I visited a specialist robot maker that sells through dealers to machine shops. Those shops still load heavy parts by hand, with people beside the machine, and they ask for a six-axis collaborative robot arm that can take over. The maker plans 1,000 arms a year.

What the arm must do:
- Carry 16 kg, gripper included, reckoned at the tool face, over a working radius of 900 mm from the base axis with the tool pointing down.
- Make a half turn of the base in 2 s, loaded and at full stretch.
- Turn base and tool at least 300° each way, so that paths needn't be unwound.
- Return to a taught point within 0.1 mm.
- Sink no more than 30 mm at the tool when power fails at standstill.
- Measure the force at the tool, up to the full load's weight, and satisfy ISO 10218-1.
- Weigh under 40 kg with its cable, so that two people can lift it.
- Stand coolant mist and dust, to IP54.

What it must fit:
- Stand: four M8 threads on a 170 mm circle, with two 8 mm pins on the same circle, midway between bolts. The plate is 220 mm across and the foot may not overhang it. Some stands are closed tables, so the cable must be able to leave sideways.
- Tool: ISO 9409-1-50-4-M6. Grippers plug into an eight-pin M8 socket and take 24 V at up to 0.8 A.
- Cabinet: exists already, and gives 48 V at 12 A and a two-wire serial bus.

A dealer's technician must be able to exchange a joint on site within an hour, with hand tools.

The price in the dealers' lists leaves 10,000 euros to make an arm, and 250,000 euros for all tooling. The maker's trade is precision machining and assembly. Only two fitters are free for final assembly, so whatever reaches them should already be tested.

**Design reasoning**

**What the load asks of each axis**

The load weighs 16 × 9.81 = 157 N. With links of 478.4 and 360 mm and wrist offsets of 119.85 and 116.55 mm, the tool face gets 838 + 167 = 1,006 mm from the shoulder axis. I size for that, not for 900 mm.

- Shoulder: 157 × 1.006 = 158 Nm from the load. The arm beyond it, estimated at 15 kg with its centre 0.65 m out, adds 96 Nm.
- Elbow: 157 × 0.527 = 83 Nm, plus about 31 Nm for the forearm and wrist.
- Wrist 1: 157 × 0.167 = 26 Nm, plus about 4 Nm.
- Base: no weight to lift. The inertia, with the motor's own as felt through the gear, is about 33 kg·m², half of it the load. A half turn in 2 s at 120°/s leaves 0.5 s for each ramp, so 33 × 2.09 / 0.5 = 138 Nm.

**One joint, three sizes**

| Choice | Taken | Alternative | Why it loses |
|---|---|---|---|
| Joint sizes | three | the large one six times | its motor and gear weigh 4.6 kg against 0.8; three at the wrist add 95 Nm at the shoulder, 349 in all, where the gear bears 281 |
| Reducer | strain wave, 101:1 | planetary | 3 arcmin of play is 0.9 mm at 1,006 mm |
| Large seams | V-clamp over toothed lips | screwed outer flange | M5 heads outside the 151 mm barrel add at least 17 mm |
| Wires | slack, twisting through hollow shafts | slip rings | six sets to buy and wear, for turns that nobody asked for |

Every joint is a T-shaped housing with its gear at one end, its electronics under a cap at the other, and a port at the side. One design in three sizes also gives the two fitters one routine to learn.

**Torque from motor to link**

| Axis | Needs, Nm | Motor, lasting / peak | Gear, lasting | Brake slips at |
|---|---|---|---|---|
| Base | 138 | 280 / 330 | 281 | 425 |
| Shoulder | 254 | 280 / 330 | 281 | 425 |
| Elbow | 114 | 125 / 150 | 140 | 185 |
| Wrist 1 | 30 | 44 / 54 | 51 | 62 |
| Wrist 2 | about 20 | 44 / 54 | 51 | 62 |
| Wrist 3 | near 0, load centred | 44 / 54 | 51 | 62 |

The shoulder motor gives 280 / (101 × 0.8) = 3.5 Nm. On a rotor of 64 mm with a 36 mm stack that is 15 kPa of shear in the air gap, a usual figure for a closed, uncooled motor, but its heating in the joint at 280 Nm has to be tested. The gear's crossed rollers, on a race about 120 mm across, carry the tilting moment; the supplier must confirm their rating.

**Holding the arm when the power goes**

A friction brake with 43 mm linings on the shoulder's motor shaft would need 254 / (101 × 2 × 0.35 × 0.01955 m) = 184 N of spring force, and a magnet that overcomes it. Instead, a spring drops a pin with an 11 mm ring between the four spokes of a star on the motor shaft. The solenoid needs 9 W to lift it and 1 W to hold it.

The star sits between dry linings, which are meant to slip under a blow before the gear suffers: 2 × 0.35 × 305 N × 19.55 mm × 101 = 422 Nm, say 425. The hardened ring, on an elastic buffer, softens the hit on the pin.

Once its pin is down, four spokes let a joint move at most 90/101 = 0.9° before it catches. Shoulder, elbow and wrist 1 together then let the tool sink (1.006 + 0.527 + 0.167) m × 0.01555 = 26 mm before the pins catch. The clutches slip further while they stop the load.

**Seams that a technician can open**

Six seams have 30° face teeth, with one wide tooth on each lip that clocks them, and a two-piece clamp with two M5 screws. A slipping brake pushes a large seam's teeth apart with 425 / 0.060 / tan 30° = 12 kN, and tilting about doubles that. The greased clamp closes with an estimated 46 kN at 8 Nm.

The wrist has no room for such a lip: its neck would end at radius 31.5 mm, and the output screws' counterbores reach 29.5 mm, which leaves a wall of 2 mm. Its four seams are collars with eight radial M3 screws and a dowel.

**Tubes and tool end**

The upper tube is 108 × 3.5 mm. At 425 Nm it bears 425,000 / 29,100 = 15 MPa, and even the softened zone at the welds yields only at about 110; stiffness sets the size. Under the load's 157 N it lets the tool down by 0.2 mm, where an 80 mm tube of the same wall would give 0.5 mm.

The tool plate hangs on four gauged spokes, 7 × 10 mm. They bear an estimated 120 MPa at the wrist's 54 Nm. A collar with 0.15 mm of play stops them in an overload.

**Pieces, and what their processes ask**

| Piece | Material | Process | What it asks of the shape |
|---|---|---|---|
| Housings, elbow counterpart | A356 | gravity die cast, machined, painted | sand core, stock on faces |
| Tubes, end rings | 6061-T6 | drawn tube; turned, welded | spigots behind the welds; teeth milled after welding |
| Foot | 6061-T6 | turned, milled | open bolt pockets |
| Output flanges, clamps | 7075-T6 | turned; flanges milled, clamps split | round sections |
| Rotor shafts, brake pins | 42CrMo4 | turned, hardened, ground | grinding stock |
| Wire tubes | 304 | drawn tube, turned ends | one diameter along the middle |
| Caps | PC-ABS | injection moulded | draft, 2.2 mm wall |
| Heat spreaders | 5052-H32 | laser cut, bent | flat, with two tabs |
| Sensor body | 7075-T6 | turned, milled | windows with 3 mm corners |
| Flat rings | EPDM | compression moulded | stretch over their seats |

Cost settles the housings. A large one milled from solid starts as a billet of nearly 11 kg. Pressure casting needs steel cores that draw, but the room behind the port's 107 mm mouth widens again. Gravity dies with sand cores allow that, and five dies cover all seven castings of an arm.

Bought parts include gears, frameless motors, bearings, seals, solenoids, encoder parts, gauges, the cable gland and standard screws.

**Wires, heat and dirt**

48 V and the bus run from board to board. In each joint they pass a steel tube that keeps them off the spinning shaft and carries the output angle up to its encoder. Two opposite read heads average out that ring's run-out.

The cabinet cable leaves through a notch in the foot, in a rubber liner. On every drive board two processors can each drop the brake and the motor drive alone. An aluminium plate over the board takes the transistors' heat through brass posts to the housing.

A PTFE ring and a rubber band close each turning seam; a foam gasket lies under each cap.

**Assembly and service**

Motor and shaft go in from the cap's end, the gear and output flange from the other, then brake, board and spreader. Each joint is tested on the bench, and so is the tool end with its sensor. The fitters join the modules from the foot upward, thread the wires, plug the boards and close the caps. To exchange a joint, the technician opens its cap, its neighbours' caps and the seams on both sides. At the base and the wrists, some plug housings must also come off the wires before these can be drawn out.

**Check against the brief**

| Target | Verdict |
|---|---|
| 16 kg | not shown yet: the sums give the shoulder 254 of 280 Nm and the elbow 114 of 125, but with the arm's own weight estimated; its parts have to be weighed, the motors' heating tested and the output bearings confirmed |
| 900 mm radius, tool down | met: 958 mm in the arm's plane |
| Half turn in 2 s | met by calculation: 138 of 330 Nm, and 138 × 2.09 / 0.8 = 361 W of the 576 available at the end of the ramp |
| 300° each way, base and tool | met: 360° |
| 0.1 mm repeatability | to be tested |
| 30 mm sink | missed at worst: 26 mm until the pins catch, then the shoulder's clutch alone can slip 254 × 0.0156 / (425 − 254) = 0.023 rad, another 23 mm, with gear friction left out. The brake stars need more spokes, since both shares shrink with the pitch; how many has to be worked out with all three clutches slipping, and tested up to full speed, as the pin gets less time to drop between them and could skip while the arm falls. These stars aren't in the model that follows, and it can't be released without them |
| Force sensing, ISO 10218-1, IP54 | to be tested; for ISO 10218-1, the reliability of each safety function has to be worked out too |
| Under 40 kg | met: 33.1 kg with 6 m of cable |
| Stand, foot, side exit | met: foot 190 mm across |
| Tool face and socket | met: 1 A at 24 V |
| Cabinet supply | met as a rule: 350 W, or 7.3 A; lifting the full load at full stretch and 120°/s would take 254 × 2.09 / 0.8 = 664 W of the 576 available, so the controller must slow such paths |
| Joint exchanged in an hour | to be tested |
| 10,000 and 250,000 euros | not costed; served by one joint design, gravity dies and turned or laser-cut small parts. Quotes for gears, motors, dies and moulds must be added up before release |
| 1,000 arms a year, two fitters | to be timed on the first arms: at some 1,700 hours a year each, they have 3.4 for an arm |

Weak spots that remain:
- The large brake slips at 425 Nm and its gear bears repeated peaks of 433. Friction of 0.36 instead of 0.35 uses that up, and the gear's own friction adds to a blow from the arm's side. So linings need testing by batch, and either the gear's supplier confirms a higher peak for rare stops, or a weaker clutch spring must go in, which lengthens the slip.
- The elbow's spare 11 Nm lets the load's centre lie only 70 mm further out.
- The elbow folds 160° each way, then the wrist meets the shoulder. That can crush a hand, and so can wrist 1 when it swings the tool end against the upper arm. Only the boards can prevent it: on both joints, each of the two processors must stop its joint while a hand still has 100 mm, at limits worked out from both angles, which costs some reach close to the base; a fixed stop on the elbow alone would have to come at 101°, as the tool end's swing of 199 mm, the upper tube's 54 and a hand's 100 nearly fill the forearm's 360. These limits have yet to be programmed, and proven before anyone works beside the arm.
- The clamps rely on grease: dry, a large one closes with an estimated 34 kN, against the 24 or so that a slipping brake asks.
- The life of the twisting wires is unproven, and as the axes have no end stops, only the controller keeps them from being overwound. A twisting test has to prove the wires, and the boards must guard the turns with a count that survives a power cut.

design.py (build123d, millimetres) builds the pieces and their assembly, and ends with product, the parts list, where each made piece names the folder of its shop programs. Its other words: bodies: what moves as one, the first standing still; joins: how the copies of a body hold; joints: a tree, each at 0 in the pose drawn; stops: copies that meet at the end of a range; couples: gears, screws, belts and cables; springs: their two ends; order: each copy with the way it comes from, and how far; show: about six seconds of the product at work; stands: false if it is held, hung or bolted down; mounted: what a wall, door or bench holds; part_of: the larger machine; yearly: how many are made in a year; spec: the ratings, loads, sizes and flows of such a product; drives: what moves each axis; tools: tool points with their payload; harnesses: wires and cables with their ends, holds and runs, cut to length. Part 1 of 3:

FILE: design.py
"""Six-axis collaborative arm, 16 kg and 900 mm: one joint design in three sizes, two tubes, a foot and a sensing tool flange."""
import math
from collections import defaultdict
from functools import cache

from build123d import *


# ---------------------------------------------------------------- axes and pose
SHOULDER_HEIGHT = 180.7  # over the mounting face
UPPER_ARM = 478.4
FOREARM = 360
WRIST_1_OFFSET = 174.15
WRIST_2_OFFSET = 119.85
WRIST_3_OFFSET = 116.55
BEND_RADIUS = 59.7  # centre line of the elbow counterpart
BEND_FACE = 66  # elbow axis to the counterpart's forearm face
UPPER_ARM_LEAN = 40  # from upright
FOREARM_LEAN = 101
FOOT_TURN = -107  # where the cable notch points
ELBOW_FOLD = 160  # each way from straight, before the wrist meets the shoulder; every other axis has two full turns
RANGES = {"elbow": [UPPER_ARM_LEAN - FOREARM_LEAN + way * ELBOW_FOLD for way in (-1, 1)]}
PAYLOAD = 16  # kg
RATIO = 101  # flexspline held, circular spline as the output
EFFICIENCY = 0.8  # of the gears, which bear 281, 140 and 51 Nm without end; the motors set each joint's rating

# ---------------------------------------------------------------- threads and screws
PITCH = {2.5: 0.45, 3: 0.5, 4: 0.7, 5: 0.8, 6: 1, 8: 1.25}
CLEARANCE = {2.5: 2.9, 3: 3.4, 4: 4.5, 5: 5.5}
HEAD = {2.5: 4.5, 3: 5.5, 4: 7, 5: 8.5, 8: 13}  # ISO 4762
KEY = {2.5: 2, 3: 2.5, 4: 3, 5: 4, 8: 6}
SUNK_HEAD = 6.72  # ISO 10642 M3
LEAD_IN, EDGE_BREAK = 0.5, 0.3
SLIP, SEAM_SLIP = 0.015, 0.05  # off the radius of a spigot: inside a joint, and between two modules
BEARING_GRIP, NIP = 0.004, 0.03  # on the radius of a tight bearing seat; a clamped ring stands this much proud
CLIP_GROOVE = {18: 17, 20: 19, 22: 21, 25: 23.9, 32: 30.3, 35: 33}  # DIN 471
BOND = 0.025  # glue line
BEARING_BOND = 0.01  # line of retaining compound round the wire tube's thin bearing, which a press fit would pinch
# Screws in joints, seams and the sensor are pre-coated with thread locker
STOCK, PORT_RELIEF = 1.1, 1.4  # on the machined faces of a casting; cored run-out behind a port's bore

# ---------------------------------------------------------------- seams; radii are counted in from the barrel's
BAND_SUNK, BAND_SEAT = 0.3, 1.3  # outside and inside of a flat ring
BAND_STRETCH = {"Large": 0.95, "Elbow": 0.95, "Wrist": 0.7}  # a flat ring is moulded this much inside its seat
LIP_TIP, LIP_NECK, LIP_BORE = 12, 15, 19  # toothed lip of a clamped seam
LIP_THICK, LIP_FLANK, FLANK = 2.8, 20, 30  # at its tip; angle of its back, which the clamp wedges; angle of its teeth
LIP_ROOT, LIP_THROAT = 1.5, 1  # fillets at both ends of its neck
CAST_BORE, CAST_STEP, GUSSET = 22, 2.5, 9  # a cast lip is thicker under its teeth, and a cone behind the end wall backs it
TOOTH_TIP, INDEX_DEPTH, INDEX_WIDTH = 0.8, 1.2, 12  # about the seam's middle plane
CLAMP_WIDTH, CLAMP_GAP, CLAMP_THREAD = 11, 1, 11
# A clamp has a greased groove and two M5 of class 12.9. At 8 Nm a large one closes with 46 kN, where its joint's slipping brake asks 23; at 5 Nm the elbow's with 29, for 14
CLAMP_SINK, CLAMP_MOUTH, CLAMP_SILL = 9, 6, 2  # counterbore; width of its opening to the outside, and where that starts
COLLAR_BORE, COLLAR_LENGTH, COLLAR_DEPTH, COLLAR_STOP = 4, 9, 8, 5.5  # socket of a screwed seam
SEAM_SCREWS, SEAM_SCREW_AT, SEAM_SCREW_SUNK, SEAM_THREAD = 8, 4.3, 0.2, 6.5  # radial M3, from the collar's end
SEAM_PIN, SEAM_PIN_DEPTH, SEAM_NOTCH = (4, 8), 5.5, 4.03  # a dowel in the spigot and a notch in the collar clock a screwed seam
WEAR_WALL, WEAR_LENGTH, WEAR_LIP, WEAR_PLAY = 1.5, 4, 0.8, 0.3
FOAM, FOAM_SPAN = 1.5, (9, 3)
CORD, GROOVE_WIDTH, GROOVE_DEPTH = 1.5, 2, 1.15  # O-rings
FACE_CORD, FACE_GROOVE, FACE_GROOVE_DEPTH = 1, 1.4, 0.75  # O-ring under the circular spline, between the grease and the screws

# ---------------------------------------------------------------- caps
CAP_WALL, CAP_TAPER = 2.2, 4
CAP_FILLET = 0.6  # inside, round the screws' bosses; a larger one would draw sinks into the dome
BEAD_OUT, BEAD_HEIGHT = 1.7, 2.8
CAP_LAP, CAP_PLAY = 1.5, 0.25  # the bead laps over the barrel, which centres the cap and takes its knocks
CAP_RIB = (3.5, 0.5)  # on a wrist's cap, from the bead to the far screw: width and height
CAP_PANEL, CAP_PANEL_TURN, CAP_PANEL_TOP = (20, 0.5), 155, 35  # raised field beside that rib
POCKET_WIDTH = 8
GASKET, GASKET_GAP, GASKET_WIDTH, GASKET_SETBACK = 2, 1.35, 3.2, 0.3  # closed-cell foam, squeezed by a third

# ---------------------------------------------------------------- inside every joint
BEARING_WIDTH, SEAL_WIDTH, PLATE, RIB, BOSS = 7, 4, 5, 4, 7.4
PILOT, CAM_SETBACK = 4.5, 2.5  # output flange over the circular spline; wave generator behind its face
KEY_SIZE, KEY_LENGTH = 3, 8  # DIN 6885 A
PRELOAD_SPRING, BEARING_LEDGE = 1, 1.5  # room under the floating front bearing; shoulders on the rear one's outer ring
RETAINER, RETAINER_SCREW = 2.5, 4.5  # plate over the rear bearing; its screws, out from the seat
SEAL_RELIEF, SEAL_LEAD, SEAL_LEAD_ANGLE = 0.05, 0.55, 15  # the seal's track lies under the bearing's journal, behind a cone
LEAD_SLOT = 12  # way out for the motor leads
WELL_WIDTH = 16  # groove in the bulkhead, in which the coil ends of the two larger motors lie
STANDOFF, BOARD, POST, SPREADER = 15, 1.6, 25, 1.5  # the board stands on the rear plate; spreader and cap stand on posts of their own in the housing
POST_THREAD, STUD, POST_NOTCH = 7, 6, 8  # the posts pass the board without touching it
BOARD_FOOT, BOARD_STUD = 3.5, 4.5  # the board's standoffs: out from the stator's seat, and their studs
RING_HEIGHT, READER, READ_GAP = 4, (5, 5, 1.1), 0.4  # encoders
RING_HUB, RING_SCREW, TUBE_FLAT = 4.5, 4, 0.3  # hub of the output ring; its M3 set screw bears on a flat of the wire tube
TUBE_BEARING, TUBE_STEP = 4, 0.5  # ball bearing of the wire tube in the rotor shaft; step down to its journal
TUBE_PLAY, TUBE_LEAD = 0.1, 1  # round the tube in the output flange; cone that leads it into its bearing
TUBE_DISC, DISC_RELIEF, DISC_RIM = 0.8, 0.5, 8  # diaphragm at the tube's foot; the flange is cut back under it as far as its screwed rim
DISC_TURNS, DISC_THREAD = (0, 110, 250), 6  # its screws are uneven: the tube fits only with its flat at the joint's zero
EDGE_WALL, EDGE_LENGTH, EDGE_BEAD = 0.5, 5, 2  # bush in each mouth of the wire tube
PAD = 3  # thermal pad, squeezed to 2.4 over the transistors
TAB_X, TAB_WIDTH, TAB_FINGER = -3, 4, 6  # tie tabs of the heat spreader
PORT_TAB_Y, PORT_TAB_HEIGHT, PORT_TIE = -5, 7.5, 5
# Brake; heights are counted from the rear plate.
BRAKE_TURN, BRAKE_STROKE = 115, 2.5
COLLAR_TOP, WASHER, STAR, PRESSURE_WASHER, CLUTCH_WIDTH = 2.5, 0.5, 1.5, 1, 4  # the slip clutch runs dry, with a friction of 0.35
TAB_DEPTH = 1.1  # keyway for the pressure washer's tab
STAR_SPOKES, STAR_HUB, STAR_ROOT, STAR_TIP = 4, 4.5, 6.5, 1  # light, so that its own blow on the pin is small
STAR_FLANK, STAR_NOSE = 35, 2.5  # a spoke meets the pin's ring with a flat flank: its angle and length
PIN_STEM, PIN_NECK, PIN_HEAD, PIN_CUP, PIN_PLUNGER = 4, 3.4, 10, 8, 4  # diameters
PIN_RING, RING_BORE, RING_FLOAT = 11, 8.2, 0.25  # hardened ring on an elastic buffer: it gives 0.6, and so keeps a blow at full speed to about 600 N
PIN_BUSH = dict(outer=7, length=8, head=10, head_height=2.5)  # DIN 172 A
PIN_LEVELS = (-3, 5, 9, 28.5)  # foot, under the buffer, over the head, top of the plunger
BUFFER, PIN_CUP_DEPTH, PIN_PLAY = 3, 4.5, 0.03
LINK_PIN, LINK_AT, LINK_FLOAT = (1.5, 8), 2.3, 0.3  # the plunger hangs on a cross pin in the cup, free by this much each way: the bush alone guides the pin
BRACKET_WIDTH, BRACKET_ARM, BRACKET_SEAT, BRACKET_TOP = 15, 14.5, 15.5, 17.5
BRACKET_X, BRACKET_SCREWS = (-6, 6.3, 12), [(9.2, -5), (9.2, 5)]  # from the pin
BRACKET_PIN, BRACKET_PINS, DOWEL_SLIP = (2, 6), [(9.2, -1.6), (9.2, 1.6)], 0.02  # dowels that hold the solenoid over the bush
SOLENOID_D, SOLENOID_LENGTH, SOLENOID_NOSE, SOLENOID_PITCH, SOLENOID_LEADS = 13, 20, 8, 0.75, 12
BRAKE_LEADS, SOLENOID_TURN = 48, 205  # the solenoid's thread stops at any angle, so its leads reach their socket even from the far side
LEAD_LOOP, LEAD_LOOP_TURNS = 11, (165, 115)  # their way round it
POLE_CONE, POLE_TIP = 60, 1  # plunger and pole meet in a cone, for the long stroke: its angle, and across its tip
PIN_SPRING = dict(wire=0.55, outer=9.6, active_coils=4, free_length=11, fitted_length=BRACKET_ARM - PIN_LEVELS[2])


class Size:
    """One joint size. Z is the joint's axis, toward the cap; X is the port's axis."""

    def __init__(s, **sizes):
        vars(s).update(sizes)
        s.seam = -s.out - s.band / 2  # middle of the output seam
        s.gear_top = s.gear_face + s.gear_length
        s.floor = s.gear_top + s.bulkhead
        s.well_floor = s.floor - s.well
        s.stack_foot = s.well_floor + 1 + s.winding
        s.plate_top = s.can_top + PLATE
        s.rear_bearing = s.plate_top + NIP - BEARING_WIDTH
        s.spring_foot = s.floor - BEARING_WIDTH - PRELOAD_SPRING
        s.seal_foot = s.spring_foot - SEAL_WIDTH
        s.clutch_top = s.plate_top + COLLAR_TOP + 2 * WASHER + STAR + PRESSURE_WASHER + s.disc["fitted"]
        s.board = s.plate_top + STANDOFF
        s.motor_ring = s.board - READER[2] - READ_GAP - RING_HEIGHT
        s.shaft_top = s.motor_ring + RING_HEIGHT
        s.ring_seat_r, s.journal_r = s.shaft_r - 0.5, s.tube[0] - TUBE_STEP
        s.output_ring = s.board + BOARD + READER[2] + READ_GAP
        s.spreader = s.can_top + POST
        s.flange_face = s.seam + 2.5 if s.teeth else -s.out - s.band + COLLAR_LENGTH - COLLAR_DEPTH
        s.tube_foot, s.tube_top = s.flange_face - TUBE_DISC, s.output_ring + RING_HEIGHT + RING_HUB
        s.plate_screw_r, s.plate_r, s.board_r = s.stator_r + 4, s.stator_r + 7, s.post_r + 4
        s.hub_r, s.brim_ring_r, s.reader_r = s.bearing_r + 3, s.gear_screw_r - 4.75, s.ring_r - READER[0] / 2
        s.post_turns = [(k + 0.5) * 360 / len(s.posts) for k in range(len(s.posts))]
        s.seats = [s.spreader + SPREADER + length + CAP_WALL for length in s.posts]
        s.tie_y, s.tie_z = -s.ring_r - 4.5, s.board + BOARD + s.tie_height


LARGE = Size(
    name="Large", r=75.5, out=82, port=81, band=13, blend=24, rim=(79, 27), crown=(87, 83), edge=18, post_r=65.5,
    wall=4, teeth=32, posts=(28, 20, 20, 20, 20, 28), clamp_screw=7.7, clamp_seat=12,
    frame=32, gear_r=71, gear_length=42, gear_face=-74, spline_r=55, spline_width=17, pitch_r=40.6, race_r=58, brim=4,
    gear_screw=(5, 35), gear_screw_r=66, gear_screw_turn=15, output_screw=(5, 20), output_screw_r=50, output_screws=16,
    bulkhead=8, stator_r=50, rotor_r=32, stack=36, coils=18, winding=5, well=2, can_top=25,  # 15 kPa in the air gap at the rated torque
    bearing="6807", shaft_r=17.5, bearing_r=23.5, cam_r=16, bore_r=11.5, seal_r=(21, 21), clip=1.5, tube=(10.5, 8.5), tube_bearing=("6704", 13.5),
    pin_r=36, ring_r=24, lead_y=14, tie_height=26, pad=(-45, 20, 36), board_turns=(45, 135, 225, 315), face_ring=85, flex_r=21, zero_turn=175,
    sockets=dict(J1=(44, 2), J2=(46, -10), J3=(4, -50), J4=(16, -46), J5=(31, 17), J6=(5, 42)), power_plugs=dict(J1="XT30", J3="XT30"),
    disc=dict(thick=0.6, free=1.5, fitted=0.9),  # 305 N: the joint slips at about 425 Nm; its gear bears repeated peaks of 433
    leads=dict(shaft=(28, 36), port=(36, 27), motor=58),  # free lengths
    rated=280, peak=330, speed=120, phase_wire=("AWG16", 14), motor_plug=("MR30", -90, "WVU"),
    grams=dict(stator=1120, rotor=545, flexspline=290, circular=520, cam=400, outer=830, inner=930))
ELBOW = Size(
    name="Elbow", r=58.5, out=62, port=62, band=13, blend=20, rim=(61, 15), crown=(71, 68.5), edge=17, post_r=49,
    wall=3.5, teeth=24, posts=(13, 13, 13, 13), clamp_screw=8, clamp_seat=11,
    frame=25, gear_r=55, gear_length=37, gear_face=-56, spline_r=42.5, spline_width=14, pitch_r=31.5, race_r=44, brim=3.5,
    gear_screw=(4, 30), gear_screw_r=51, gear_screw_turn=0, output_screw=(4, 16), output_screw_r=36.5, output_screws=16,
    bulkhead=7, stator_r=38, rotor_r=27, stack=22, coils=18, winding=3.5, well=2, can_top=19,  # 15 kPa in the air gap at the rated torque
    bearing="6805", shaft_r=12.5, bearing_r=18.5, cam_r=11, bore_r=8.5, seal_r=(14, 16), clip=1.2, tube=(8, 6.5), tube_bearing=("6702", 10.5),
    pin_r=26, ring_r=17, lead_y=12, tie_height=22, pad=(-34, 18, 30), board_turns=(58, 148, 238, 335), face_ring=65, flex_r=17, zero_turn=0,
    sockets=dict(J1=(30, 2), J2=(32, -9), J3=(4, -37), J4=(15, -34), J5=(17.5, 23), J6=(6, 33)), power_plugs=dict(J1="XT30", J3="Nano-Fit2"),
    disc=dict(thick=0.5, free=1.2, fitted=0.7),  # 180 N: the joint slips at about 185 Nm; its gear bears repeated peaks of 204
    leads=dict(shaft=(21, 30), port=(35, 25), motor=60),  # free lengths
    rated=125, peak=150, speed=180, phase_wire=("AWG16", 9.3), motor_plug=("MR30", -90, "WVU"),
    grams=dict(stator=350, rotor=285, flexspline=140, circular=250, cam=200, outer=420, inner=430))
WRIST = Size(
    name="Wrist", r=46.5, out=58, port=51.85, band=10, blend=14, rim=(49, 11), crown=(56, 54.5), edge=12, post_r=37,
    wall=3.5, teeth=0, posts=(10, 10, 10),
    frame=17, gear_r=40, gear_length=32.5, gear_face=-56, spline_r=30, spline_width=12, pitch_r=21.6, race_r=30.5, brim=3,
    gear_screw=(3, 25), gear_screw_r=37, gear_screw_turn=15, output_screw=(3, 16), output_screw_r=26.5, output_screws=12,
    bulkhead=6, stator_r=27, rotor_r=16.5, stack=14, coils=12, winding=3.5, well=0, can_top=7,
    bearing="6804", shaft_r=10, bearing_r=16, cam_r=9, bore_r=6.5, seal_r=(12, 14), clip=1.2, tube=(5.5, 4), tube_bearing=("6700", 7.5),
    pin_r=22, ring_r=14, lead_y=9, tie_height=19, pad=(-24.5, 15, 22), board_turns=(45, 142, 250, 330), face_ring=45, flex_r=13, zero_turn=70,
    sockets=dict(J1=(21.5, 2), J2=(22.5, -7), J3=(3, -30), J4=(12, -26), J5=(19.5, 13), J6=(6, 26)), power_plugs=dict(J1="Nano-Fit2", J3="Nano-Fit2"),
    disc=dict(thick=0.35, free=0.95, fitted=0.55),  # 73 N: the joint slips at about 62 Nm; its gear bears repeated peaks of 70
    leads=dict(shaft=(18, 23), port=(25, 21), motor=65),  # free lengths
    rated=44, peak=54, speed=180, phase_wire=("AWG22", 3.3), motor_plug=("Nano-Fit3", 180, "UVW"),
    grams=dict(stator=170, rotor=46, flexspline=60, circular=105, cam=70, outer=200, inner=135))

UPPER_OFFSET = LARGE.port + LARGE.band + LARGE.out
FORE_OFFSET = UPPER_OFFSET - ELBOW.out - ELBOW.band - BEND_RADIUS
LONG_PORT = WRIST_1_OFFSET - FORE_OFFSET - WRIST.out - WRIST.band  # wrist 2 reaches further for wrist 1
GEAR_SCREWS = 12

# ---------------------------------------------------------------- foot, tubes and tool end
FOOT_R, FOOT_SKIRT, FOOT_CONE = 95, 22, 81
FOOT_SEAM = SHOULDER_HEIGHT + LARGE.seam
BOLT_CIRCLE, BOLT_HOLE, BOLT_SINK, BOLT_SEAT = 170, 8.5, 14, 17
BOLT_LENGTH = 30
STAND_TOP = BOLT_LENGTH - BOLT_SEAT  # the mounting face, over the tips of the bolts that go into the stand
POCKET_FLOOR, POCKET_ROOT, POCKET_ROUND, POCKET_SPREAD = 25, 77.5, 10.5, 58
NOTCH_WIDTH, NOTCH_HEIGHT = 15, 16
FOOT_BORE, FOOT_LEDGE, FOOT_WAIST = 73, 43, 60  # room for the cabinet cable's gland
FOOT_GASKET, FOOT_GASKET_SEAT, FOOT_GASKET_R = 1, 0.8, 64.5  # inside the gland plate's screws
DOWEL, DOWEL_DEPTH, DOWEL_SLOT = 8.03, 9, 13  # locating hole and slot for ISO 2338 pins 8 m6
GLAND_PLATE, GLAND_SCREW_R, GLAND_THREAD, EARTH_AT = 3, 68, 20, (0, 42)
GLAND_X, GLAND_FLAT, GLAND_DROP, GLAND_NOSE = -6, 9, 25, 42  # elbow gland: its neck, the neck's flat, its axis under the plate, its mouth
GLAND_NECK, GLAND_BORE, JACKET_END, CORE_BUNDLE = 9, 12, 14, 4.6  # jacket and screen end in the gland; a grommet in its neck grips the cores
CABLE, CABLE_HEIGHT = 11, 8.5  # the cabinet cable, and its axis in the notch
NOTCH_ROUND, LINER_AT, LINER_LENGTH, LINER_KEY = 6, 84, 12, (21, 6)  # a rubber liner carries the cable through the notch, keyed in a cross slot
UPPER_TUBE_R, FORE_TUBE_R = 54, 43
TUBE_WALL, TUBE_SPIGOT = 3.5, (3, 6)  # drawn tube; wall and length of the end rings' spigots, which back the welds
TOOL_R, TOOL_END = 46, -110
TOOL_BOSS, TOOL_RECESS, TOOL_CIRCLE, TOOL_PIN, TOOL_DEPTH, TOOL_THREAD = 63, 31.5, 50, 6, 6.2, 8  # ISO 9409-1-50-4-M6
SENSOR_FOOT, SENSOR, SENSOR_HUB, SENSOR_RING, SPOKE, SPOKE_ROOT = -99, 10, 18, 33, 7, 3
STOP_R, STOP_THICK, STOP_GAP = 34, 3, 0.15  # overload stop: a collar of the tool plate, free by this gap between the housing's ledge and the sensor's ring
# The spokes bear 120 MPa at the wrist's 54 Nm; the stop closes at 85 Nm, and alone they would yield at 230
BLADE, BLADE_SLOT, BLADE_SPAN = 1.2, 3, 28  # each spoke ends on a thin blade
SENSOR_SCREW, HUB_SCREW, SENSOR_THREAD = (3, 16), (4, 16), 7
SENSOR_PIN, HUB_PIN_TURNS, RING_PIN_TURN = (3, 10), (45, 135), 33.75  # dowels that clock tool plate, sensor and housing
SENSOR_PIN_HOLE = SENSOR_PIN[0] + 2 * SLIP  # they are pressed into plate and housing, and slip into the sensor with its pilot's play
SENSOR_SCREW_R, HUB_SCREW_R, SENSOR_PILOT, TOOL_STANDOFF, TOOL_POST_R = 37, 13, 6, 5, 36.3
TOOL_BOARD = SENSOR_FOOT + SENSOR + TOOL_STANDOFF
TOOL_INLET, INLET_PEGS = (-31, 4.5), [(2.5, 1.25), (2.5, -1.25)]  # the tool board's Nano-Fit socket and its pegs
TOOL_SOCKET_Z, TOOL_SOCKET_FLAT, TOOL_FLAT_WIDTH = -77, 45, 14  # the M8 socket stands on a milled flat
GAUGE, GAUGE_R, HUB_THREAD = (5, 4, 0.4), 22, 8.1  # a bridge on the top and on one flank of each spoke, at its root


# ================================================================ helpers
def polar(r, turn):
    return r * math.cos(math.radians(turn)), r * math.sin(math.radians(turn))


def tan(angle):
    return math.tan(math.radians(angle))


def contour(points):
    """Lines and arcs (start, end, centre) round corners (u, v), (u, v, radius) or (u, v, -chamfer)."""
    corners = []
    for before, here, after in zip(points[-1:] + points[:-1], points, points[1:] + points[:1]):
        p, size = complex(*here[:2]), here[2] if len(here) > 2 else 0
        a, b = ((q := complex(*other[:2]) - p) / abs(q) for other in (before, after))
        half = math.acos(max(-1, min(1, (a * b.conjugate()).real))) / 2
        back = size / math.tan(half) if size > 0 else -size
        corners.append((p + a * back, p + b * back, p + (a + b) / abs(a + b) * size / math.sin(half) if size > 0 else None))
    runs = [run for corner, following in zip(corners, corners[1:] + corners[:1]) for run in (corner, (corner[1], following[0], None))]
    return [tuple(None if q is None else (q.real, q.imag) for q in run) for run in runs if abs(run[0] - run[1]) > 1e-6]


def profile(points, plane=Plane.XZ):
    """The sketch inside a contour; on XZ it is the half section of a turned piece."""
    with BuildSketch(plane) as sketch:
        with BuildLine():
            for start, end, centre in contour(points):
                if centre:
                    middle = (Vector(start) + Vector(end)) / 2 - Vector(centre)
                    ThreePointArc(start, Vector(centre) + middle.normalized() * math.dist(start, centre), end)
                else:
                    Line(start, end)
        make_face()
    return sketch.sketch


def turned(points):
    with BuildPart() as piece:
        revolve(profile(points), Axis.Z)
    return piece.part


def ring(inner, outer, height, edge=0.0):
    """Half section of a plain ring that stands on z = 0."""
    return [(inner, 0, -edge), (outer, 0, -edge), (outer, height, -edge), (inner, height, -edge)]


def tapped(d, depth):
    """A blind thread, with its tap drill three pitches deeper, at each current location."""
    Hole(d / 2, depth)
    Hole((d - PITCH[d]) / 2, depth + 3 * PITCH[d])


def reamed(d, depth):
    """A blind dowel hole, with its drill a little deeper, at each current location."""
    Hole(d / 2, depth)
    Hole(d / 2 - 0.1, depth + 0.5)


def lead_in(d):
    """A chamfer on the hole at each current location."""
    add(turned([(0, 0), (d / 2 + LEAD_IN, 0), (d / 2 - LEAD_IN, -2 * LEAD_IN), (0, -2 * LEAD_IN)]), mode=Mode.SUBTRACT)


def disc(r, plane):
    with BuildSketch(plane) as sketch:
        Circle(r)
    return sketch.sketch


UPRIGHT = (Align.CENTER, Align.CENTER, Align.MIN)
HANGING = (Align.CENTER, Align.CENTER, Align.MAX)
PORT = Plane((0, 0, 0), x_dir=(0, 0, 1), z_dir=(1, 0, 0))  # Z runs out through a housing's port
FLIP = Rot(180, 0, 0)


# ================================================================ seams
def lip(s, seam, way):
    """Corners of a toothed lip, from its neck round to its bore; it faces up (way 1) or down (-1)."""
    root = LIP_THICK + (LIP_NECK - LIP_TIP) * tan(LIP_FLANK)
    steps = [(LIP_NECK, -s.band / 2, LIP_ROOT), (LIP_NECK, -root, LIP_THROAT), (LIP_TIP, -LIP_THICK), (LIP_TIP, TOOTH_TIP), (LIP_BORE, TOOTH_TIP)]
    return [(s.r - inward, seam + way * z, *blend) for inward, z, *blend in steps]


def cast_lip(s, seam, way):
    return [*lip(s, seam, way), *((s.r - inward, seam - way * CAST_STEP) for inward in (LIP_BORE, CAST_BORE))]


def tooth_root(s, r):
    """Depth of a tooth gap at radius r: the roots meet on the axis, so that two like lips mesh."""
    return r * tan(90 / s.teeth) * tan(FLANK)


def gap_turns(s):
    """One gap is left out: the wide tooth clocks the seam."""
    return [(k + 0.25) * 360 / s.teeth for k in range(s.teeth) if k != s.teeth // 4]


def index_turn(s):
    return -90 - 90 / s.teeth


@cache
def tooth_gaps(s):
    """What is cut from a lip to leave its face teeth, about the seam's middle plane."""
    inner, outer, high = s.r - LIP_BORE - 1, s.r - LIP_TIP + 0.5, 2.8
    low = -tooth_root(s, inner)
    with BuildPart() as gap:
        vee = profile([(0, low), (high / tan(FLANK), low + high), (-high / tan(FLANK), low + high)], Plane.YZ.offset(inner))
        extrude(vee, outer - inner, dir=Vector(1, 0, -tooth_root(s, 1)).normalized())
    with BuildPart() as gaps:
        with Locations([Rot(0, 0, turn) for turn in gap_turns(s)]):
            add(gap.part)
        with Locations(Rot(0, 0, index_turn(s)) * Pos((inner + outer) / 2, 0, -INDEX_DEPTH)):
            Box(outer - inner + 1, INDEX_WIDTH, 3, align=UPRIGHT)
    return gaps.part


def collar(face, way):
    """Corners of the socket of a screwed seam, from its root round to its stop."""
    r, stop = WRIST.r, COLLAR_LENGTH - COLLAR_DEPTH
    return [(r - BAND_SEAT, face), (r - BAND_SEAT, face + way * COLLAR_LENGTH, -0.3), (r - COLLAR_BORE, face + way * COLLAR_LENGTH, -LEAD_IN),
            (r - COLLAR_BORE, face + way * stop), (r - COLLAR_STOP, face + way * stop)]


def seam_screws(face, way, inward):
    """Places of the radial screws of a collar that stands on that face, Z outward."""
    z = face + way * (COLLAR_LENGTH - SEAM_SCREW_AT)
    return [Rot(0, 0, (k + 0.5) * 360 / SEAM_SCREWS) * Pos(WRIST.r - inward, 0, z) * Rot(0, 90, 0) for k in range(SEAM_SCREWS)]


def seam_pin(face, way):
    """On the spigot, where its dowel stands in a collar on that face, Z outward."""
    return Pos(WRIST.r - COLLAR_BORE, 0, face + way * (COLLAR_LENGTH - SEAM_SCREW_AT)) * PORT.location


def notch_outline():
    """About the dowel; X runs to the collar's open end."""
    half = SEAM_NOTCH / 2
    return [(COLLAR_LENGTH, half), (-half - 0.5, half, half), (-half - 0.5, -half, half), (COLLAR_LENGTH, -half)]


def seam_notch(face):
    with BuildPart() as notch:
        extrude(profile(notch_outline(), Plane(seam_pin(face, 1)).offset(-0.2)), COLLAR_BORE)
    return notch.part


def countersinks():
    """A countersunk M3 hole through a collar at each current location."""
    top, hole = SUNK_HEAD / 2 + SEAM_SCREW_SUNK, 1.6
    add(turned([(0, 0.5), (top + 0.5, 0.5), (hole, hole - top), (hole, -4), (0, -4)]), mode=Mode.SUBTRACT)


def clamp_section(s):
    outer, inner, bottom, half = s.r - BAND_SEAT, s.r - LIP_NECK + LIP_THROAT, s.r - LIP_TIP + 0.3, CLAMP_WIDTH / 2
    wide, narrow = (LIP_THICK + (s.r - LIP_TIP - r) * tan(LIP_FLANK) for r in (inner, bottom))
    return [(inner, -half), (outer, -half, -LEAD_IN), (outer, half, -LEAD_IN), (inner, half), (inner, wide), (bottom, narrow), (bottom, -narrow), (inner, -wide)]


def clamp_screws(s, y):
    return [Pos(side * (s.r - s.clamp_screw), y, 0) * Rot(-90, 0, 0) for side in (1, -1)]


def make_clamp(s, threaded):
    """Half of a V-clamp: one half takes the screw heads, the other their threads."""
    with BuildPart() as clamp:
        revolve(profile(clamp_section(s)), Axis.Z)
        if threaded:
            split(bisect_by=Plane.XZ.offset(CLAMP_GAP / 2))
            with Locations(clamp_screws(s, -CLAMP_GAP / 2)):
                tapped(5, CLAMP_THREAD)
        else:
            split(bisect_by=Plane.ZX.offset(CLAMP_GAP / 2))
            with Locations(clamp_screws(s, s.r)):
                CounterBoreHole(CLEARANCE[5] / 2, CLAMP_SINK / 2, s.r - s.clamp_seat)
            with Locations([(side * s.r, s.clamp_seat + CLAMP_SILL) for side in (1, -1)]):  # no feather edge where a counterbore runs out
                Box(2 * s.clamp_screw, s.r, CLAMP_MOUTH, align=(Align.CENTER, Align.MIN, Align.CENTER), mode=Mode.SUBTRACT)
    return clamp.part


def flat_ring_section(s):
    inner, outer, half = s.r - BAND_SEAT - BAND_STRETCH[s.name], s.r - BAND_SUNK, s.band / 2 - 0.1
    return [(inner, -half), (outer, -half, 0.5), (outer, half, 0.5), (inner, half)]


def make_flat_ring(s):
    return turned(flat_ring_section(s))


def make_foam_seal(s):
    return turned(ring(s.r - FOAM_SPAN[0], s.r - FOAM_SPAN[1], FOAM))


def wear_ring_section(s):
    inner, seat, outer = s.gear_r - WEAR_WALL, s.gear_r + 0.045, s.r - BAND_SEAT  # the flat ring slides on its rim
    return [(inner, -WEAR_LIP), (outer, -WEAR_LIP), (outer, 0), (seat, 0), (seat, WEAR_LENGTH, -LEAD_IN), (inner, WEAR_LENGTH)]


def make_wear_ring(s):
    return turned(wear_ring_section(s))


# ================================================================ housings
def tee(r, foot, top, port, blend, crotch):
    """A barrel and a port of one diameter. Their blend is widest at the sides, and narrows into the corners over and under the port."""
    corner = {1: 1.5, -1: crotch}
    reach = lambda w, way: w + blend + (corner[way] - blend) * w / r
    arc, past, faces = (1, math.sqrt(0.5), 1), r + 0.1, []
    for y in (r, -r):
        for way in (1, -1):
            rows = [[(w, v, way * reach(w, way)), (w, v, way * w), (reach(w, -1), v, way * w)] for w, v in ((r, 0), (r, y), (0, y))]
            faces.append(Face.make_bezier_surface(rows, [[a * b for b in arc] for a in arc]))
        sides = [Edge.make_tangent_arc((blend, y, 0), (-1, 0, 0), (0, y, way * blend)) for way in (1, -1)]
        faces.append(Face(Wire([Edge.make_line((0, y, blend), (0, y, -blend)), *sides])))
    with BuildPart() as barrel:
        extrude(disc(r, Plane((0, 0, foot), x_dir=(-1, 0, 0), z_dir=(0, 0, 1))), top - foot)
        extrude(profile([(0, -blend), (past, -reach(past, -1)), (past, reach(past, 1)), (0, blend)]), r + 1, both=True, mode=Mode.SUBTRACT)
    with BuildPart() as branch:
        extrude(disc(r, Plane.YZ), port)
        extrude(profile([(-1, -past), (reach(past, -1), -past), (blend, 0), (reach(past, -1), past), (-1, past)]), r + 1, both=True, mode=Mode.SUBTRACT)
    for part, axis in ((barrel, Axis.Z), (branch, Axis.X)):
        faces += [*part.faces().filter_by(GeomType.CYLINDER), *part.faces().filter_by(axis)]
    return Solid(Shell(faces))


def sloping(r, high, low):
    """The plane that is at height high over x = r, and low over x = -r."""
    return Plane((0, 0, (high + low) / 2), x_dir=(2 * r, 0, high - low), z_dir=(low - high, 0, 2 * r))


def crotch(s):
    return s.port - s.r - 0.5


def housing_skin(s, port, stock=0.0):
    """The outside of a housing, up to its sloping rim."""
    with BuildPart() as skin:
        add(tee(s.r, -s.out - stock, s.r + 10, port + stock, s.blend, crotch(s)))
        split(bisect_by=sloping(s.r, *s.rim).offset(stock), keep=Keep.BOTTOM)
    return skin.part


def gusset(s, deep):
    """The cone from an end wall, whose inside lies at z = 0, out to the barrel."""
    start = s.r - CAST_BORE + 1
    return turned([(start, 0), (s.r, -deep), (s.r, 1), (start, 1)])


def housing_room(s, port, stock=0.0):
    """The cored room round the motor can and its ribs, open to the cap and to the port."""
    can, pot, end, top = s.stator_r + s.wall, max(s.gear_r + 2.5, s.r - s.wall + 1), port - s.wall, s.can_top + stock
    with BuildPart() as ribs:
        with BuildSketch(Plane.XY.offset(s.floor - 1)):
            with PolarLocations((s.stator_r + s.r) / 2, len(s.posts), s.post_turns[0]):
                Rectangle(s.r - s.stator_r - 2, RIB)
        extrude(amount=s.can_top - s.floor - 2)
        for r in (s.plate_screw_r, s.post_r):
            with Locations((0, 0, s.floor - 1)), PolarLocations(r, len(s.posts), s.post_turns[0]):
                Cylinder(BOSS / 2, top - s.floor + 1, align=UPRIGHT)
    with BuildPart() as room:
        add(tee(s.r - s.wall, -s.out, s.r + 30, end, s.blend, crotch(s)))
        revolve(profile([(0, -s.out - 1), (pot, -s.out - 1), (pot, s.floor), (can, s.floor, 3), (can, top), (0, top)]), Axis.Z, mode=Mode.SUBTRACT)
        if port == s.port:  # a keel fills the slit between the gear's pot and the port's end wall; a longer port is cored there
            with Locations((port, 0, s.floor)):
                Box(2 * (port - 0.85 * pot), 0.8 * s.r, 2 * s.r, align=HANGING, mode=Mode.SUBTRACT)
        add(ribs.part, mode=Mode.SUBTRACT)
        if s.teeth:
            with BuildPart(mode=Mode.SUBTRACT):
                add(PORT.offset(end).location * gusset(s, GUSSET))
                Cylinder(s.r - s.wall + 0.5, 3 * s.r, mode=Mode.SUBTRACT)
    return room.part


def housing_bore(s):
    """Half section of the seats for gear, seal, front bearing and stator."""
    hub_foot, ledge = s.seal_foot - 1.5, s.stator_r - 1
    well = [(ledge - WELL_WIDTH, z) for z in (s.floor, s.well_floor) if s.well]
    return [(0, -s.out), (s.gear_r + LEAD_IN, -s.out), (s.gear_r, -s.out + LEAD_IN), (s.gear_r, s.gear_top), (s.hub_r, s.gear_top), (s.hub_r, hub_foot),
            (s.shaft_r + 1, hub_foot), (s.shaft_r + 1, s.seal_foot), (s.seal_r[1], s.seal_foot), (s.seal_r[1], s.spring_foot, -0.3), (s.bearing_r, s.spring_foot),
            (s.bearing_r, s.floor, -LEAD_IN), *well, (ledge, s.well_floor), (ledge, s.stack_foot), (s.stator_r, s.stack_foot), (s.stator_r, s.can_top - LEAD_IN),
            (s.stator_r + LEAD_IN, s.can_top), (0, s.can_top)]


def port_section(s, port):
    """Half section of what stands on the port's face: a toothed lip or a collar."""
    outline = [(s.r - LIP_NECK + LIP_ROOT, port), *cast_lip(s, port + s.band / 2, 1)] if s.teeth else collar(port, 1)
    return [*outline, (outline[-1][0], port)]


def lead_slot_floor(s):
    return s.stack_foot + s.stack - 1


def broken_edge(s):
    """What is cut from the outer edge of a casting's end face, which looks up from z = 0."""
    return turned([(s.r - 2 * EDGE_BREAK, EDGE_BREAK), (s.r + EDGE_BREAK, -2 * EDGE_BREAK), (s.r + EDGE_BREAK, EDGE_BREAK)])


def make_housing(s, port):
    section = port_section(s, port)
    with BuildPart() as housing:
        add(housing_skin(s, port))
        with Locations(FLIP * Pos(0, 0, s.out), PORT.offset(port)):
            add(broken_edge(s), mode=Mode.SUBTRACT)
        add(housing_room(s, port), mode=Mode.SUBTRACT)
        revolve(profile(housing_bore(s)), Axis.Z, mode=Mode.SUBTRACT)
        extrude(disc(section[-1][0], PORT.offset(port - s.wall - 0.3)), s.wall + 1, mode=Mode.SUBTRACT)
        extrude(disc(section[-1][0] - STOCK, PORT.offset(port - s.wall - PORT_RELIEF)), s.wall, mode=Mode.SUBTRACT)
        add(PORT.location * turned(section))
        if s.teeth:
            add(PORT.offset(port + s.band / 2).location * tooth_gaps(s), mode=Mode.SUBTRACT)
        else:
            with Locations([PORT.location * place for place in seam_screws(port, 1, BAND_SEAT)]):
                countersinks()
            add(PORT.location * seam_notch(port), mode=Mode.SUBTRACT)
        with Locations((0, 0, s.gear_top)), PolarLocations(s.gear_screw_r, GEAR_SCREWS, s.gear_screw_turn):  # threads for the gear
            Cylinder(s.gear_screw[0] / 2, s.bulkhead + 3, align=UPRIGHT, mode=Mode.SUBTRACT)
        for r in (s.plate_screw_r, s.post_r):  # threads for the rear plate and the standoffs
            with Locations((0, 0, s.can_top)), PolarLocations(r, len(s.posts), s.post_turns[0]):
                tapped(3, POST_THREAD)
        with Locations((s.stator_r, s.lead_y, lead_slot_floor(s))):
            Box(16, LEAD_SLOT, 20, align=UPRIGHT, mode=Mode.SUBTRACT)
    return housing.part


def bend(r, stock=0.0):
    """The elbow counterpart's quarter turn, from -Z round to +X."""
    with BuildPart() as body:
        start = disc(r, Plane.XY.offset(-BEND_RADIUS))
        revolve(start, Axis((BEND_RADIUS, 0, -BEND_RADIUS), (0, 1, 0)), 90)
        extrude(disc(r, Plane((BEND_RADIUS, 0, 0), x_dir=(0, 0, -1), z_dir=(1, 0, 0))), BEND_FACE - BEND_RADIUS + stock)
        if stock:
            extrude(start, -stock)
    return body.part


BEND_ENDS = [FLIP * Pos(0, 0, BEND_RADIUS), PORT.offset(BEND_FACE).location]  # its two faces, Z outward
BEND_WALL, BEND_END_WALL, BEND_GUSSET = 4, 5, 5


def bend_room():
    with BuildPart() as room:
        add(bend(ELBOW.r - BEND_WALL))
        for end in BEND_ENDS:
            split(bisect_by=Plane(end).offset(-BEND_END_WALL), keep=Keep.BOTTOM)
            add(end * Pos(0, 0, -BEND_END_WALL) * gusset(ELBOW, BEND_GUSSET), mode=Mode.SUBTRACT)
    return room.part


def make_elbow_counterpart():
    s = ELBOW
    with BuildPart() as counterpart:
        add(bend(s.r))
        add(bend_room(), mode=Mode.SUBTRACT)
        for end in BEND_ENDS:
            extrude(disc(s.r - CAST_BORE, Plane(end)), -BEND_END_WALL - 1, mode=Mode.SUBTRACT)
            add(end * broken_edge(s), mode=Mode.SUBTRACT)
            add(end * turned(port_section(s, 0)))
            add(end * Pos(0, 0, s.band / 2) * tooth_gaps(s), mode=Mode.SUBTRACT)
    return counterpart.part


# ================================================================ caps
def hoop(r, high, low):
    """A sloping section that is a circle seen along the axis."""
    with BuildSketch(sloping(r, high, low)) as sketch:
        Ellipse(math.hypot(r, (high - low) / 2), r)
    return sketch.sketch


def over_rim(s, r, lift):
    """The row (radius, height at the port, height opposite) that lies parallel to the rim."""
    middle, rise = sum(s.rim) / 2 + GASKET_GAP + lift, (s.rim[0] - s.rim[1]) / 2 * r / s.r
    return r, middle + rise, middle - rise


def cap_body(s, wall=0.0):
    """Skirt and dome of the cap's outside with its bead, or with wall of the room inside it."""
    foot, shoulder, lap = s.r - 0.5 - wall, s.crown[1] - s.edge, -GASKET_GAP - CAP_LAP
    waist = foot - (shoulder - s.rim[1] - BEAD_HEIGHT) * tan(CAP_TAPER)
    if wall:
        skirt = [over_rim(s, foot + 0.3, -1), over_rim(s, foot, 1.8)]
    else:
        bead = s.r + BEAD_OUT
        skirt = [over_rim(s, bead, lap), over_rim(s, bead - 0.1, BEAD_HEIGHT - 1.3), over_rim(s, bead - 0.7, BEAD_HEIGHT - 0.5), over_rim(s, foot, BEAD_HEIGHT)]
    start = over_rim(s, foot, 2.6 if wall else 4.2)[1]
    dome = []
    for turn in range(0, 91, 15):
        inward, up = polar(1, turn)
        dome.append((waist - (s.edge - wall) * (1 - inward) - up * s.edge * tan(CAP_TAPER), start + (s.crown[0] - wall - start) * up, shoulder + (s.edge - wall) * up))
    with BuildPart() as lower:
        loft([hoop(*row) for row in (*skirt, dome[0])], ruled=True)
    with BuildPart() as upper:
        loft([hoop(*row) for row in dome])
    return lower.part, upper.part


def cap_relief(s, width, proud, turn, top):
    """A raised strip on the cap's tall side, from the bead up to height top."""
    low, high = s.rim[1] + GASKET_GAP + BEAD_HEIGHT, s.crown[1] - s.edge
    skin = lambda z: s.r - 0.5 - (z - low) * tan(CAP_TAPER)
    half = lambda z: width / 2 + (high - z) * tan(1)
    with BuildPart() as relief:
        revolve(profile([(skin(s.rim[1]) - 1, s.rim[1]), (skin(s.rim[1]) + proud, s.rim[1]), (skin(top) + proud, top - proud), (skin(top) - 1, top + 1)]), Axis.Z)
        outline = [(-half(s.rim[1]), s.rim[1]), (half(s.rim[1]), s.rim[1]), (half(top + 2), top + 2), (-half(top + 2), top + 2)]
        extrude(profile(outline, Plane.YZ.rotated((0, 0, turn))), s.r + 5, mode=Mode.INTERSECT)
        split(bisect_by=sloping(*over_rim(s, s.r, 1)))
    return relief.part


def cap_pockets(s, wall=0.0):
    """The notches for the screws, open to the side; with wall, the bosses behind them."""
    def outline(grow, z):
        half = POCKET_WIDTH / 2 + wall + grow
        with BuildSketch(Plane.XY.offset(z)) as sketch:
            with Locations((s.post_r + 8, 0)):
                SlotCenterToCenter(16, 2 * half)
        return sketch.sketch
    with BuildPart() as pocket:
        loft([outline(0, -wall), outline(20 * tan(3), 20 - wall)], ruled=True)
    return [Rot(0, 0, turn) * Pos(0, 0, seat) * pocket.part for turn, seat in zip(s.post_turns, s.seats)]


def cap_holes(s):
    hole = turned([(0, 0), (1.7, 0), (1.8, -CAP_WALL - 1), (0, -CAP_WALL - 1)])
    return [Pos(*polar(s.post_r, turn), seat) * hole for turn, seat in zip(s.post_turns, s.seats)]


def cap_outside(s):
    with BuildPart() as outside:
        for body in cap_body(s):
            add(body)
        if s is WRIST:
            add(cap_relief(s, *CAP_RIB, 180, s.crown[1] - s.edge + 1))
            add(cap_relief(s, *CAP_PANEL, CAP_PANEL_TURN, CAP_PANEL_TOP))
        add(cap_pockets(s), mode=Mode.SUBTRACT)
    return outside.part


def dome_room(dome, bosses):
    """The room under a cap's dome, with a fillet where each boss meets the wall."""
    wall, sides = Compound(dome.faces().sort_by(Axis.Z)[1:]), Compound([boss.shell() for boss in bosses])
    with BuildPart() as room:
        add(dome)
        add(bosses, mode=Mode.SUBTRACT)
        fillet([edge for edge in room.edges() if all(faces.distance_to(edge @ 0.5) < 1e-3 for faces in (wall, sides))
                and edge.bounding_box().size.Z > 0.01], CAP_FILLET)
    return room.part


def cap_inside(s):
    (skirt, dome), bosses = cap_body(s, CAP_WALL), cap_pockets(s, CAP_WALL)
    with BuildPart() as inside:
        add(skirt)
        add(bosses, mode=Mode.SUBTRACT)
        add(dome_room(dome, bosses))
        add(cap_holes(s))
        bore, lap = s.r + CAP_PLAY, -GASKET_GAP - CAP_LAP
        loft([hoop(*over_rim(s, r, lift)) for r, lift in ((bore + 0.65, lap - 0.5), (bore + 0.05, lap + 0.5), (bore, 0))], ruled=True)
    return inside.part


def make_cap(s):
    with BuildPart() as cap:
        add(cap_outside(s))
        add(cap_inside(s), mode=Mode.SUBTRACT)
    return cap.part


def make_cap_gasket(s):
    stretch = math.hypot(1, (s.rim[0] - s.rim[1]) / 2 / s.r)
    with BuildPart() as gasket:
        with BuildSketch():
            for r, mode in ((s.r - GASKET_SETBACK, Mode.ADD), (s.r - GASKET_SETBACK - GASKET_WIDTH, Mode.SUBTRACT)):
                Ellipse(r * stretch, r, mode=mode)
        extrude(amount=GASKET)
    return gasket.part


# ================================================================ foot and tubes
def foot_section():
    s, top, seat = LARGE, FOOT_SEAM - LARGE.band / 2, FOOT_LEDGE + FOOT_GASKET_SEAT
    return [(FOOT_BORE, 0, -LEAD_IN), (FOOT_R, 0, -LEAD_IN), (FOOT_R, FOOT_SKIRT, 20), (s.r, FOOT_CONE, 15), (s.r, top, -0.3), *lip(s, FOOT_SEAM, 1),
            (s.r - LIP_BORE, top - 6), (FOOT_WAIST, top - 14), (FOOT_WAIST, seat), (FOOT_GASKET_R, seat), (FOOT_GASKET_R, FOOT_LEDGE), (FOOT_BORE, FOOT_LEDGE)]


def bolt_pocket():
    """Outline of the V-shaped pocket round the bolt that lies on +X."""
    apex = POCKET_ROOT + POCKET_ROUND - POCKET_ROUND / math.sin(math.radians(POCKET_SPREAD))
    end = FOOT_R + 15
    return [(end, (end - apex) * tan(POCKET_SPREAD)), (apex, 0, POCKET_ROUND), (end, -(end - apex) * tan(POCKET_SPREAD))]


def notch_section(bottom, grip=0.0):
    half = NOTCH_WIDTH / 2 + grip
    return [(half, bottom), (half, NOTCH_HEIGHT, NOTCH_ROUND), (-half, NOTCH_HEIGHT, NOTCH_ROUND), (-half, bottom)]

def make_foot():
    with BuildPart() as foot:
        revolve(profile(foot_section()), Axis.Z)
        add(Pos(0, 0, FOOT_SEAM) * tooth_gaps(LARGE), mode=Mode.SUBTRACT)
        for turn in range(45, 360, 90):
            extrude(profile(bolt_pocket(), Plane.XY.offset(POCKET_FLOOR).rotated((0, 0, turn))), FOOT_CONE, dir=(0, 0, 1), mode=Mode.SUBTRACT)
        with Locations((0, 0, POCKET_FLOOR)), PolarLocations(BOLT_CIRCLE / 2, 4, 45):
            CounterBoreHole(BOLT_HOLE / 2, BOLT_SINK / 2, POCKET_FLOOR - BOLT_SEAT)
        extrude(profile(notch_section(-1), Plane.YZ), FOOT_R + 1, dir=(1, 0, 0), mode=Mode.SUBTRACT)
        with BuildSketch(), Locations((LINER_AT, 0)):
            SlotOverall(*LINER_KEY, rotation=90)
        extrude(amount=NOTCH_HEIGHT, mode=Mode.SUBTRACT)
        with BuildSketch():  # locating hole and slot
            with Locations((0, BOLT_CIRCLE / 2)):
                Circle(DOWEL / 2)
            with Locations((0, -BOLT_CIRCLE / 2)):
                SlotOverall(DOWEL_SLOT, DOWEL, rotation=90)
        extrude(amount=DOWEL_DEPTH, mode=Mode.SUBTRACT)
        chamfer(foot.edges(Select.LAST).group_by(Axis.Z)[0], LEAD_IN)
        with Locations(Pos(0, 0, FOOT_LEDGE) * FLIP), PolarLocations(GLAND_SCREW_R, 4, 45):
            tapped(4, 8)
    return foot.part


def liner_bore():
    """The cable's way through the liner, with a bell mouth at each end."""
    r, half = CABLE / 2 - 0.1, LINER_LENGTH / 2
    return Pos(0, 0, CABLE_HEIGHT) * PORT.location * turned([(0, -half), (r + 0.7, -half), (r, 2 - half, 4), (r, half - 2, 4), (r + 0.7, half), (0, half)])


def make_notch_liner():
    """Keeps the cable off the notch's edges and off the stand. It is pushed in from below, and the stand shuts it in."""
    with BuildPart() as liner:
        extrude(profile(notch_section(0, 0.1), Plane.YZ), LINER_LENGTH / 2, both=True)
        with BuildSketch():
            SlotOverall(*(size + 0.2 for size in LINER_KEY), rotation=90)
        extrude(amount=NOTCH_HEIGHT)
        add(liner_bore(), mode=Mode.SUBTRACT)
    return liner.part


def foot_gasket_section():
    return ring(FOOT_WAIST + 0.5, FOOT_GASKET_R - 0.2, FOOT_GASKET)


def make_foot_gasket():
    return turned(foot_gasket_section())


def make_gland_plate():
    """Closes the foot from below and carries the cable's gland."""
    with BuildPart() as plate:
        with BuildSketch():
            Circle(FOOT_BORE - 0.3)
            with Locations((GLAND_X, 0)):
                Circle(GLAND_THREAD / 2 + 0.2, mode=Mode.SUBTRACT)
            with Locations((GLAND_X - GLAND_FLAT - 0.1, 0)):  # the flat keeps the gland facing the notch
                Rectangle(2, GLAND_THREAD, align=(Align.MAX, Align.CENTER))
            with PolarLocations(GLAND_SCREW_R, 4, 45):
                Circle(CLEARANCE[4] / 2, mode=Mode.SUBTRACT)
        extrude(amount=GLAND_PLATE)
        with Locations(EARTH_AT):
            Hole(2)
    return plate.part


UPPER_SEAMS = (LARGE.port + LARGE.band / 2, UPPER_ARM - ELBOW.port - ELBOW.band / 2)  # from the shoulder axis
FORE_SEAM, FORE_END = BEND_FACE + ELBOW.band / 2, FOREARM - WRIST.port  # from the elbow axis
UPPER_WELDS, FORE_WELDS = (UPPER_SEAMS[0] + 38, UPPER_SEAMS[1] - 30), (FORE_SEAM + 32, FORE_END - 32)  # TIG, dressed flush before anodising


def tube_spigot(r, weld, way):
    """Corners of an end ring's spigot in the tube, from the weld round to its bore."""
    seat, (wall, length) = r - TUBE_WALL, TUBE_SPIGOT
    return [(r, weld), (seat - SEAM_SLIP, weld), (seat - SEAM_SLIP, weld + way * length, -LEAD_IN), (seat - wall, weld + way * length, -LEAD_IN)]


def upper_root_section():
    face, r, end = UPPER_SEAMS[0] + LARGE.band / 2, UPPER_TUBE_R, tube_spigot(UPPER_TUBE_R, UPPER_WELDS[0], 1)
    return [*lip(LARGE, UPPER_SEAMS[0], -1)[::-1], (LARGE.r, face, -0.3), (LARGE.r, face + 3, 2), (r, face + 21, 12), *end, (end[-1][0], face + 19, 4), (LARGE.r - LIP_BORE, face + 4)]


def upper_tip_section():
    face, r, end = UPPER_SEAMS[1] - ELBOW.band / 2, UPPER_TUBE_R, tube_spigot(UPPER_TUBE_R, UPPER_WELDS[1], -1)
    return [*lip(ELBOW, UPPER_SEAMS[1], 1)[::-1], (ELBOW.r, face, -0.3), (ELBOW.r, face - 2.5, 1.5), (r, face - 7, 8), *end, (end[-1][0], face - 12, 4), (ELBOW.r - LIP_BORE, face - 6)]


def forearm_root_section():
    face, r, end = FORE_SEAM + ELBOW.band / 2, FORE_TUBE_R, tube_spigot(FORE_TUBE_R, FORE_WELDS[0], 1)
    return [*lip(ELBOW, FORE_SEAM, -1)[::-1], (ELBOW.r, face, -0.3), (ELBOW.r, face + 3, 2), (r, face + 17, 10), *end, (end[-1][0], face + 17, 4), (ELBOW.r - LIP_BORE, face + 12)]


def forearm_tip_section():
    face, r, end = FORE_END - WRIST.band, FORE_TUBE_R, tube_spigot(FORE_TUBE_R, FORE_WELDS[1], -1)
    seat, tip = WRIST.r - COLLAR_BORE - SEAM_SLIP, FORE_END - COLLAR_LENGTH + COLLAR_DEPTH
    return [(end[-1][0], tip, -LEAD_IN), (seat, tip, -LEAD_IN), (seat, face), (WRIST.r, face, -0.3), (WRIST.r, face - 2, 1.5), (r, face - 6, 8), *end]


def tube_section(r, welds):
    return [(r - TUBE_WALL, welds[0]), (r, welds[0]), (r, welds[1]), (r - TUBE_WALL, welds[1])]


def make_end_ring(section, s, seam):
    """The flared end of a tube, with its face teeth about seam."""
    with BuildPart() as end:
        revolve(profile(section), Axis.Z)
        add(seam * tooth_gaps(s), mode=Mode.SUBTRACT)
    return end.part


def make_forearm_tip():
    with BuildPart() as end:
        revolve(profile(forearm_tip_section()), Axis.Z)
        with Locations(seam_screws(FORE_END, -1, COLLAR_BORE)):
            Hole(1.5, SEAM_THREAD + 1)
        with Locations(seam_pin(FORE_END, -1)):
            Hole(SEAM_PIN[0] / 2, SEAM_THREAD + 1)
    return end.part


# ================================================================ inside a joint
def output_flange_section(s):
    rim, top, face = s.gear_r - WEAR_WALL - WEAR_PLAY, s.gear_face + PILOT, s.gear_face
    bore, relief = s.tube[0] + TUBE_PLAY, s.flange_face + DISC_RELIEF
    if s.teeth:
        inside = max(s.r - LIP_BORE, s.output_screw_r + output_sink(s)[0] / 2 + 0.25)
        outside = [(inside, s.flange_face), (inside, s.seam - TOOTH_TIP), *lip(s, s.seam, -1)[-2::-1], (rim, -s.out, -0.3)]
    else:
        spigot = s.r - COLLAR_BORE - SEAM_SLIP
        outside = [(spigot, s.flange_face, -LEAD_IN), (spigot, -s.out - 1, -0.2), (rim, -s.out - 1)]
    return [(bore, relief, -0.3), (s.flex_r - DISC_RELIEF, relief), (s.flex_r, s.flange_face), *outside, (rim, top, -LEAD_IN), (s.spline_r, top, -0.3), (s.spline_r, face),
            (s.seal_r[0], face, -0.3), (s.seal_r[0], face - SEAL_WIDTH), (bore, face - SEAL_WIDTH, -0.3)]


def face_groove(s):
    """Inner and outer radius of the groove in which the O-ring lies against the circular spline."""
    outer = s.face_ring / 2 + FACE_CORD + 0.05
    return outer - FACE_GROOVE, outer


def disc_screws(s, turn=0):
    return [polar(s.flex_r + DISC_RIM / 2 - 0.5, turn + step) for step in DISC_TURNS]


def output_sink(s):
    """Diameter and depth of the counterbores in an output flange."""
    return HEAD[s.output_screw[0]] + 0.5, s.output_screw[0] + 0.2


def make_output_flange(s):
    wide, deep = output_sink(s)
    with BuildPart() as flange:
        revolve(profile(output_flange_section(s)), Axis.Z)
        with Locations(Pos(0, 0, s.flange_face) * FLIP), PolarLocations(s.output_screw_r, s.output_screws):
            CounterBoreHole(CLEARANCE[s.output_screw[0]] / 2, wide / 2, deep)
        with Locations((0, 0, s.gear_face - FACE_GROOVE_DEPTH)):
            add(turned(ring(*face_groove(s), FACE_GROOVE_DEPTH)), mode=Mode.SUBTRACT)
        with Locations([Pos(x, y, s.flange_face) * FLIP for x, y in disc_screws(s, s.zero_turn)]):
            tapped(3, DISC_THREAD)
        if s.teeth:
            add(Pos(0, 0, s.seam) * FLIP * tooth_gaps(s), mode=Mode.SUBTRACT)
        else:
            with Locations(seam_screws(-s.out - s.band, 1, COLLAR_BORE)):
                tapped(3, SEAM_THREAD)
            with Locations(seam_pin(-s.out - s.band, 1)):
                reamed(SEAM_PIN[0], SEAM_PIN_DEPTH)
    return flange.part


def wire_tube_section(s):
    (outer, bore), top, shoulder = s.tube, s.tube_top - s.tube_foot, s.shaft_top - TUBE_BEARING - 1 - s.tube_foot
    journal = s.journal_r - BEARING_GRIP  # g5: it slides in the bearing as the joint warms
    return [(bore, 0, -0.2), (s.journal_r, 0), (s.journal_r, TUBE_DISC), (outer, TUBE_DISC), (outer, shoulder - TUBE_STEP), (journal, shoulder),
            (journal, top - TUBE_LEAD), (journal - TUBE_LEAD * tan(15), top), (bore, top, -0.2)]


def tube_flat_place(s):
    """On the flat at the tube's end, Z outward."""
    return Pos(s.journal_r - TUBE_FLAT, 0, s.tube_top - s.tube_foot) * PORT.location


def make_wire_tube(s):
    """Guards the wires from the rotor shaft, and brings the output's angle up to its encoder."""
    with BuildPart() as tube:
        revolve(profile(wire_tube_section(s)), Axis.Z)
        with Locations(tube_flat_place(s)):
            Box(2 * RING_HUB, 2 * s.journal_r, 1, align=UPRIGHT, mode=Mode.SUBTRACT)
        with Locations(PORT.offset(s.journal_r - TUBE_FLAT)):  # in line with it, the flat that keys the diaphragm
            Box(2 * TUBE_DISC, 2 * s.journal_r, 1, align=UPRIGHT, mode=Mode.SUBTRACT)
    return tube.part


def make_tube_diaphragm(s):
    """Turns the wire tube with the output flange without play, but lets it lean into its bearing."""
    with BuildPart() as diaphragm:
        with BuildSketch():
            Circle(s.flex_r + DISC_RIM)
            Circle(s.journal_r + 0.05, mode=Mode.SUBTRACT)
            with Locations((s.journal_r - TUBE_FLAT + 0.05, 0)):
                Rectangle(1, s.journal_r, align=(Align.MIN, Align.CENTER))
            with Locations(disc_screws(s)):
                Circle(CLEARANCE[3] / 2, mode=Mode.SUBTRACT)
        extrude(amount=TUBE_DISC)
    return diaphragm.part
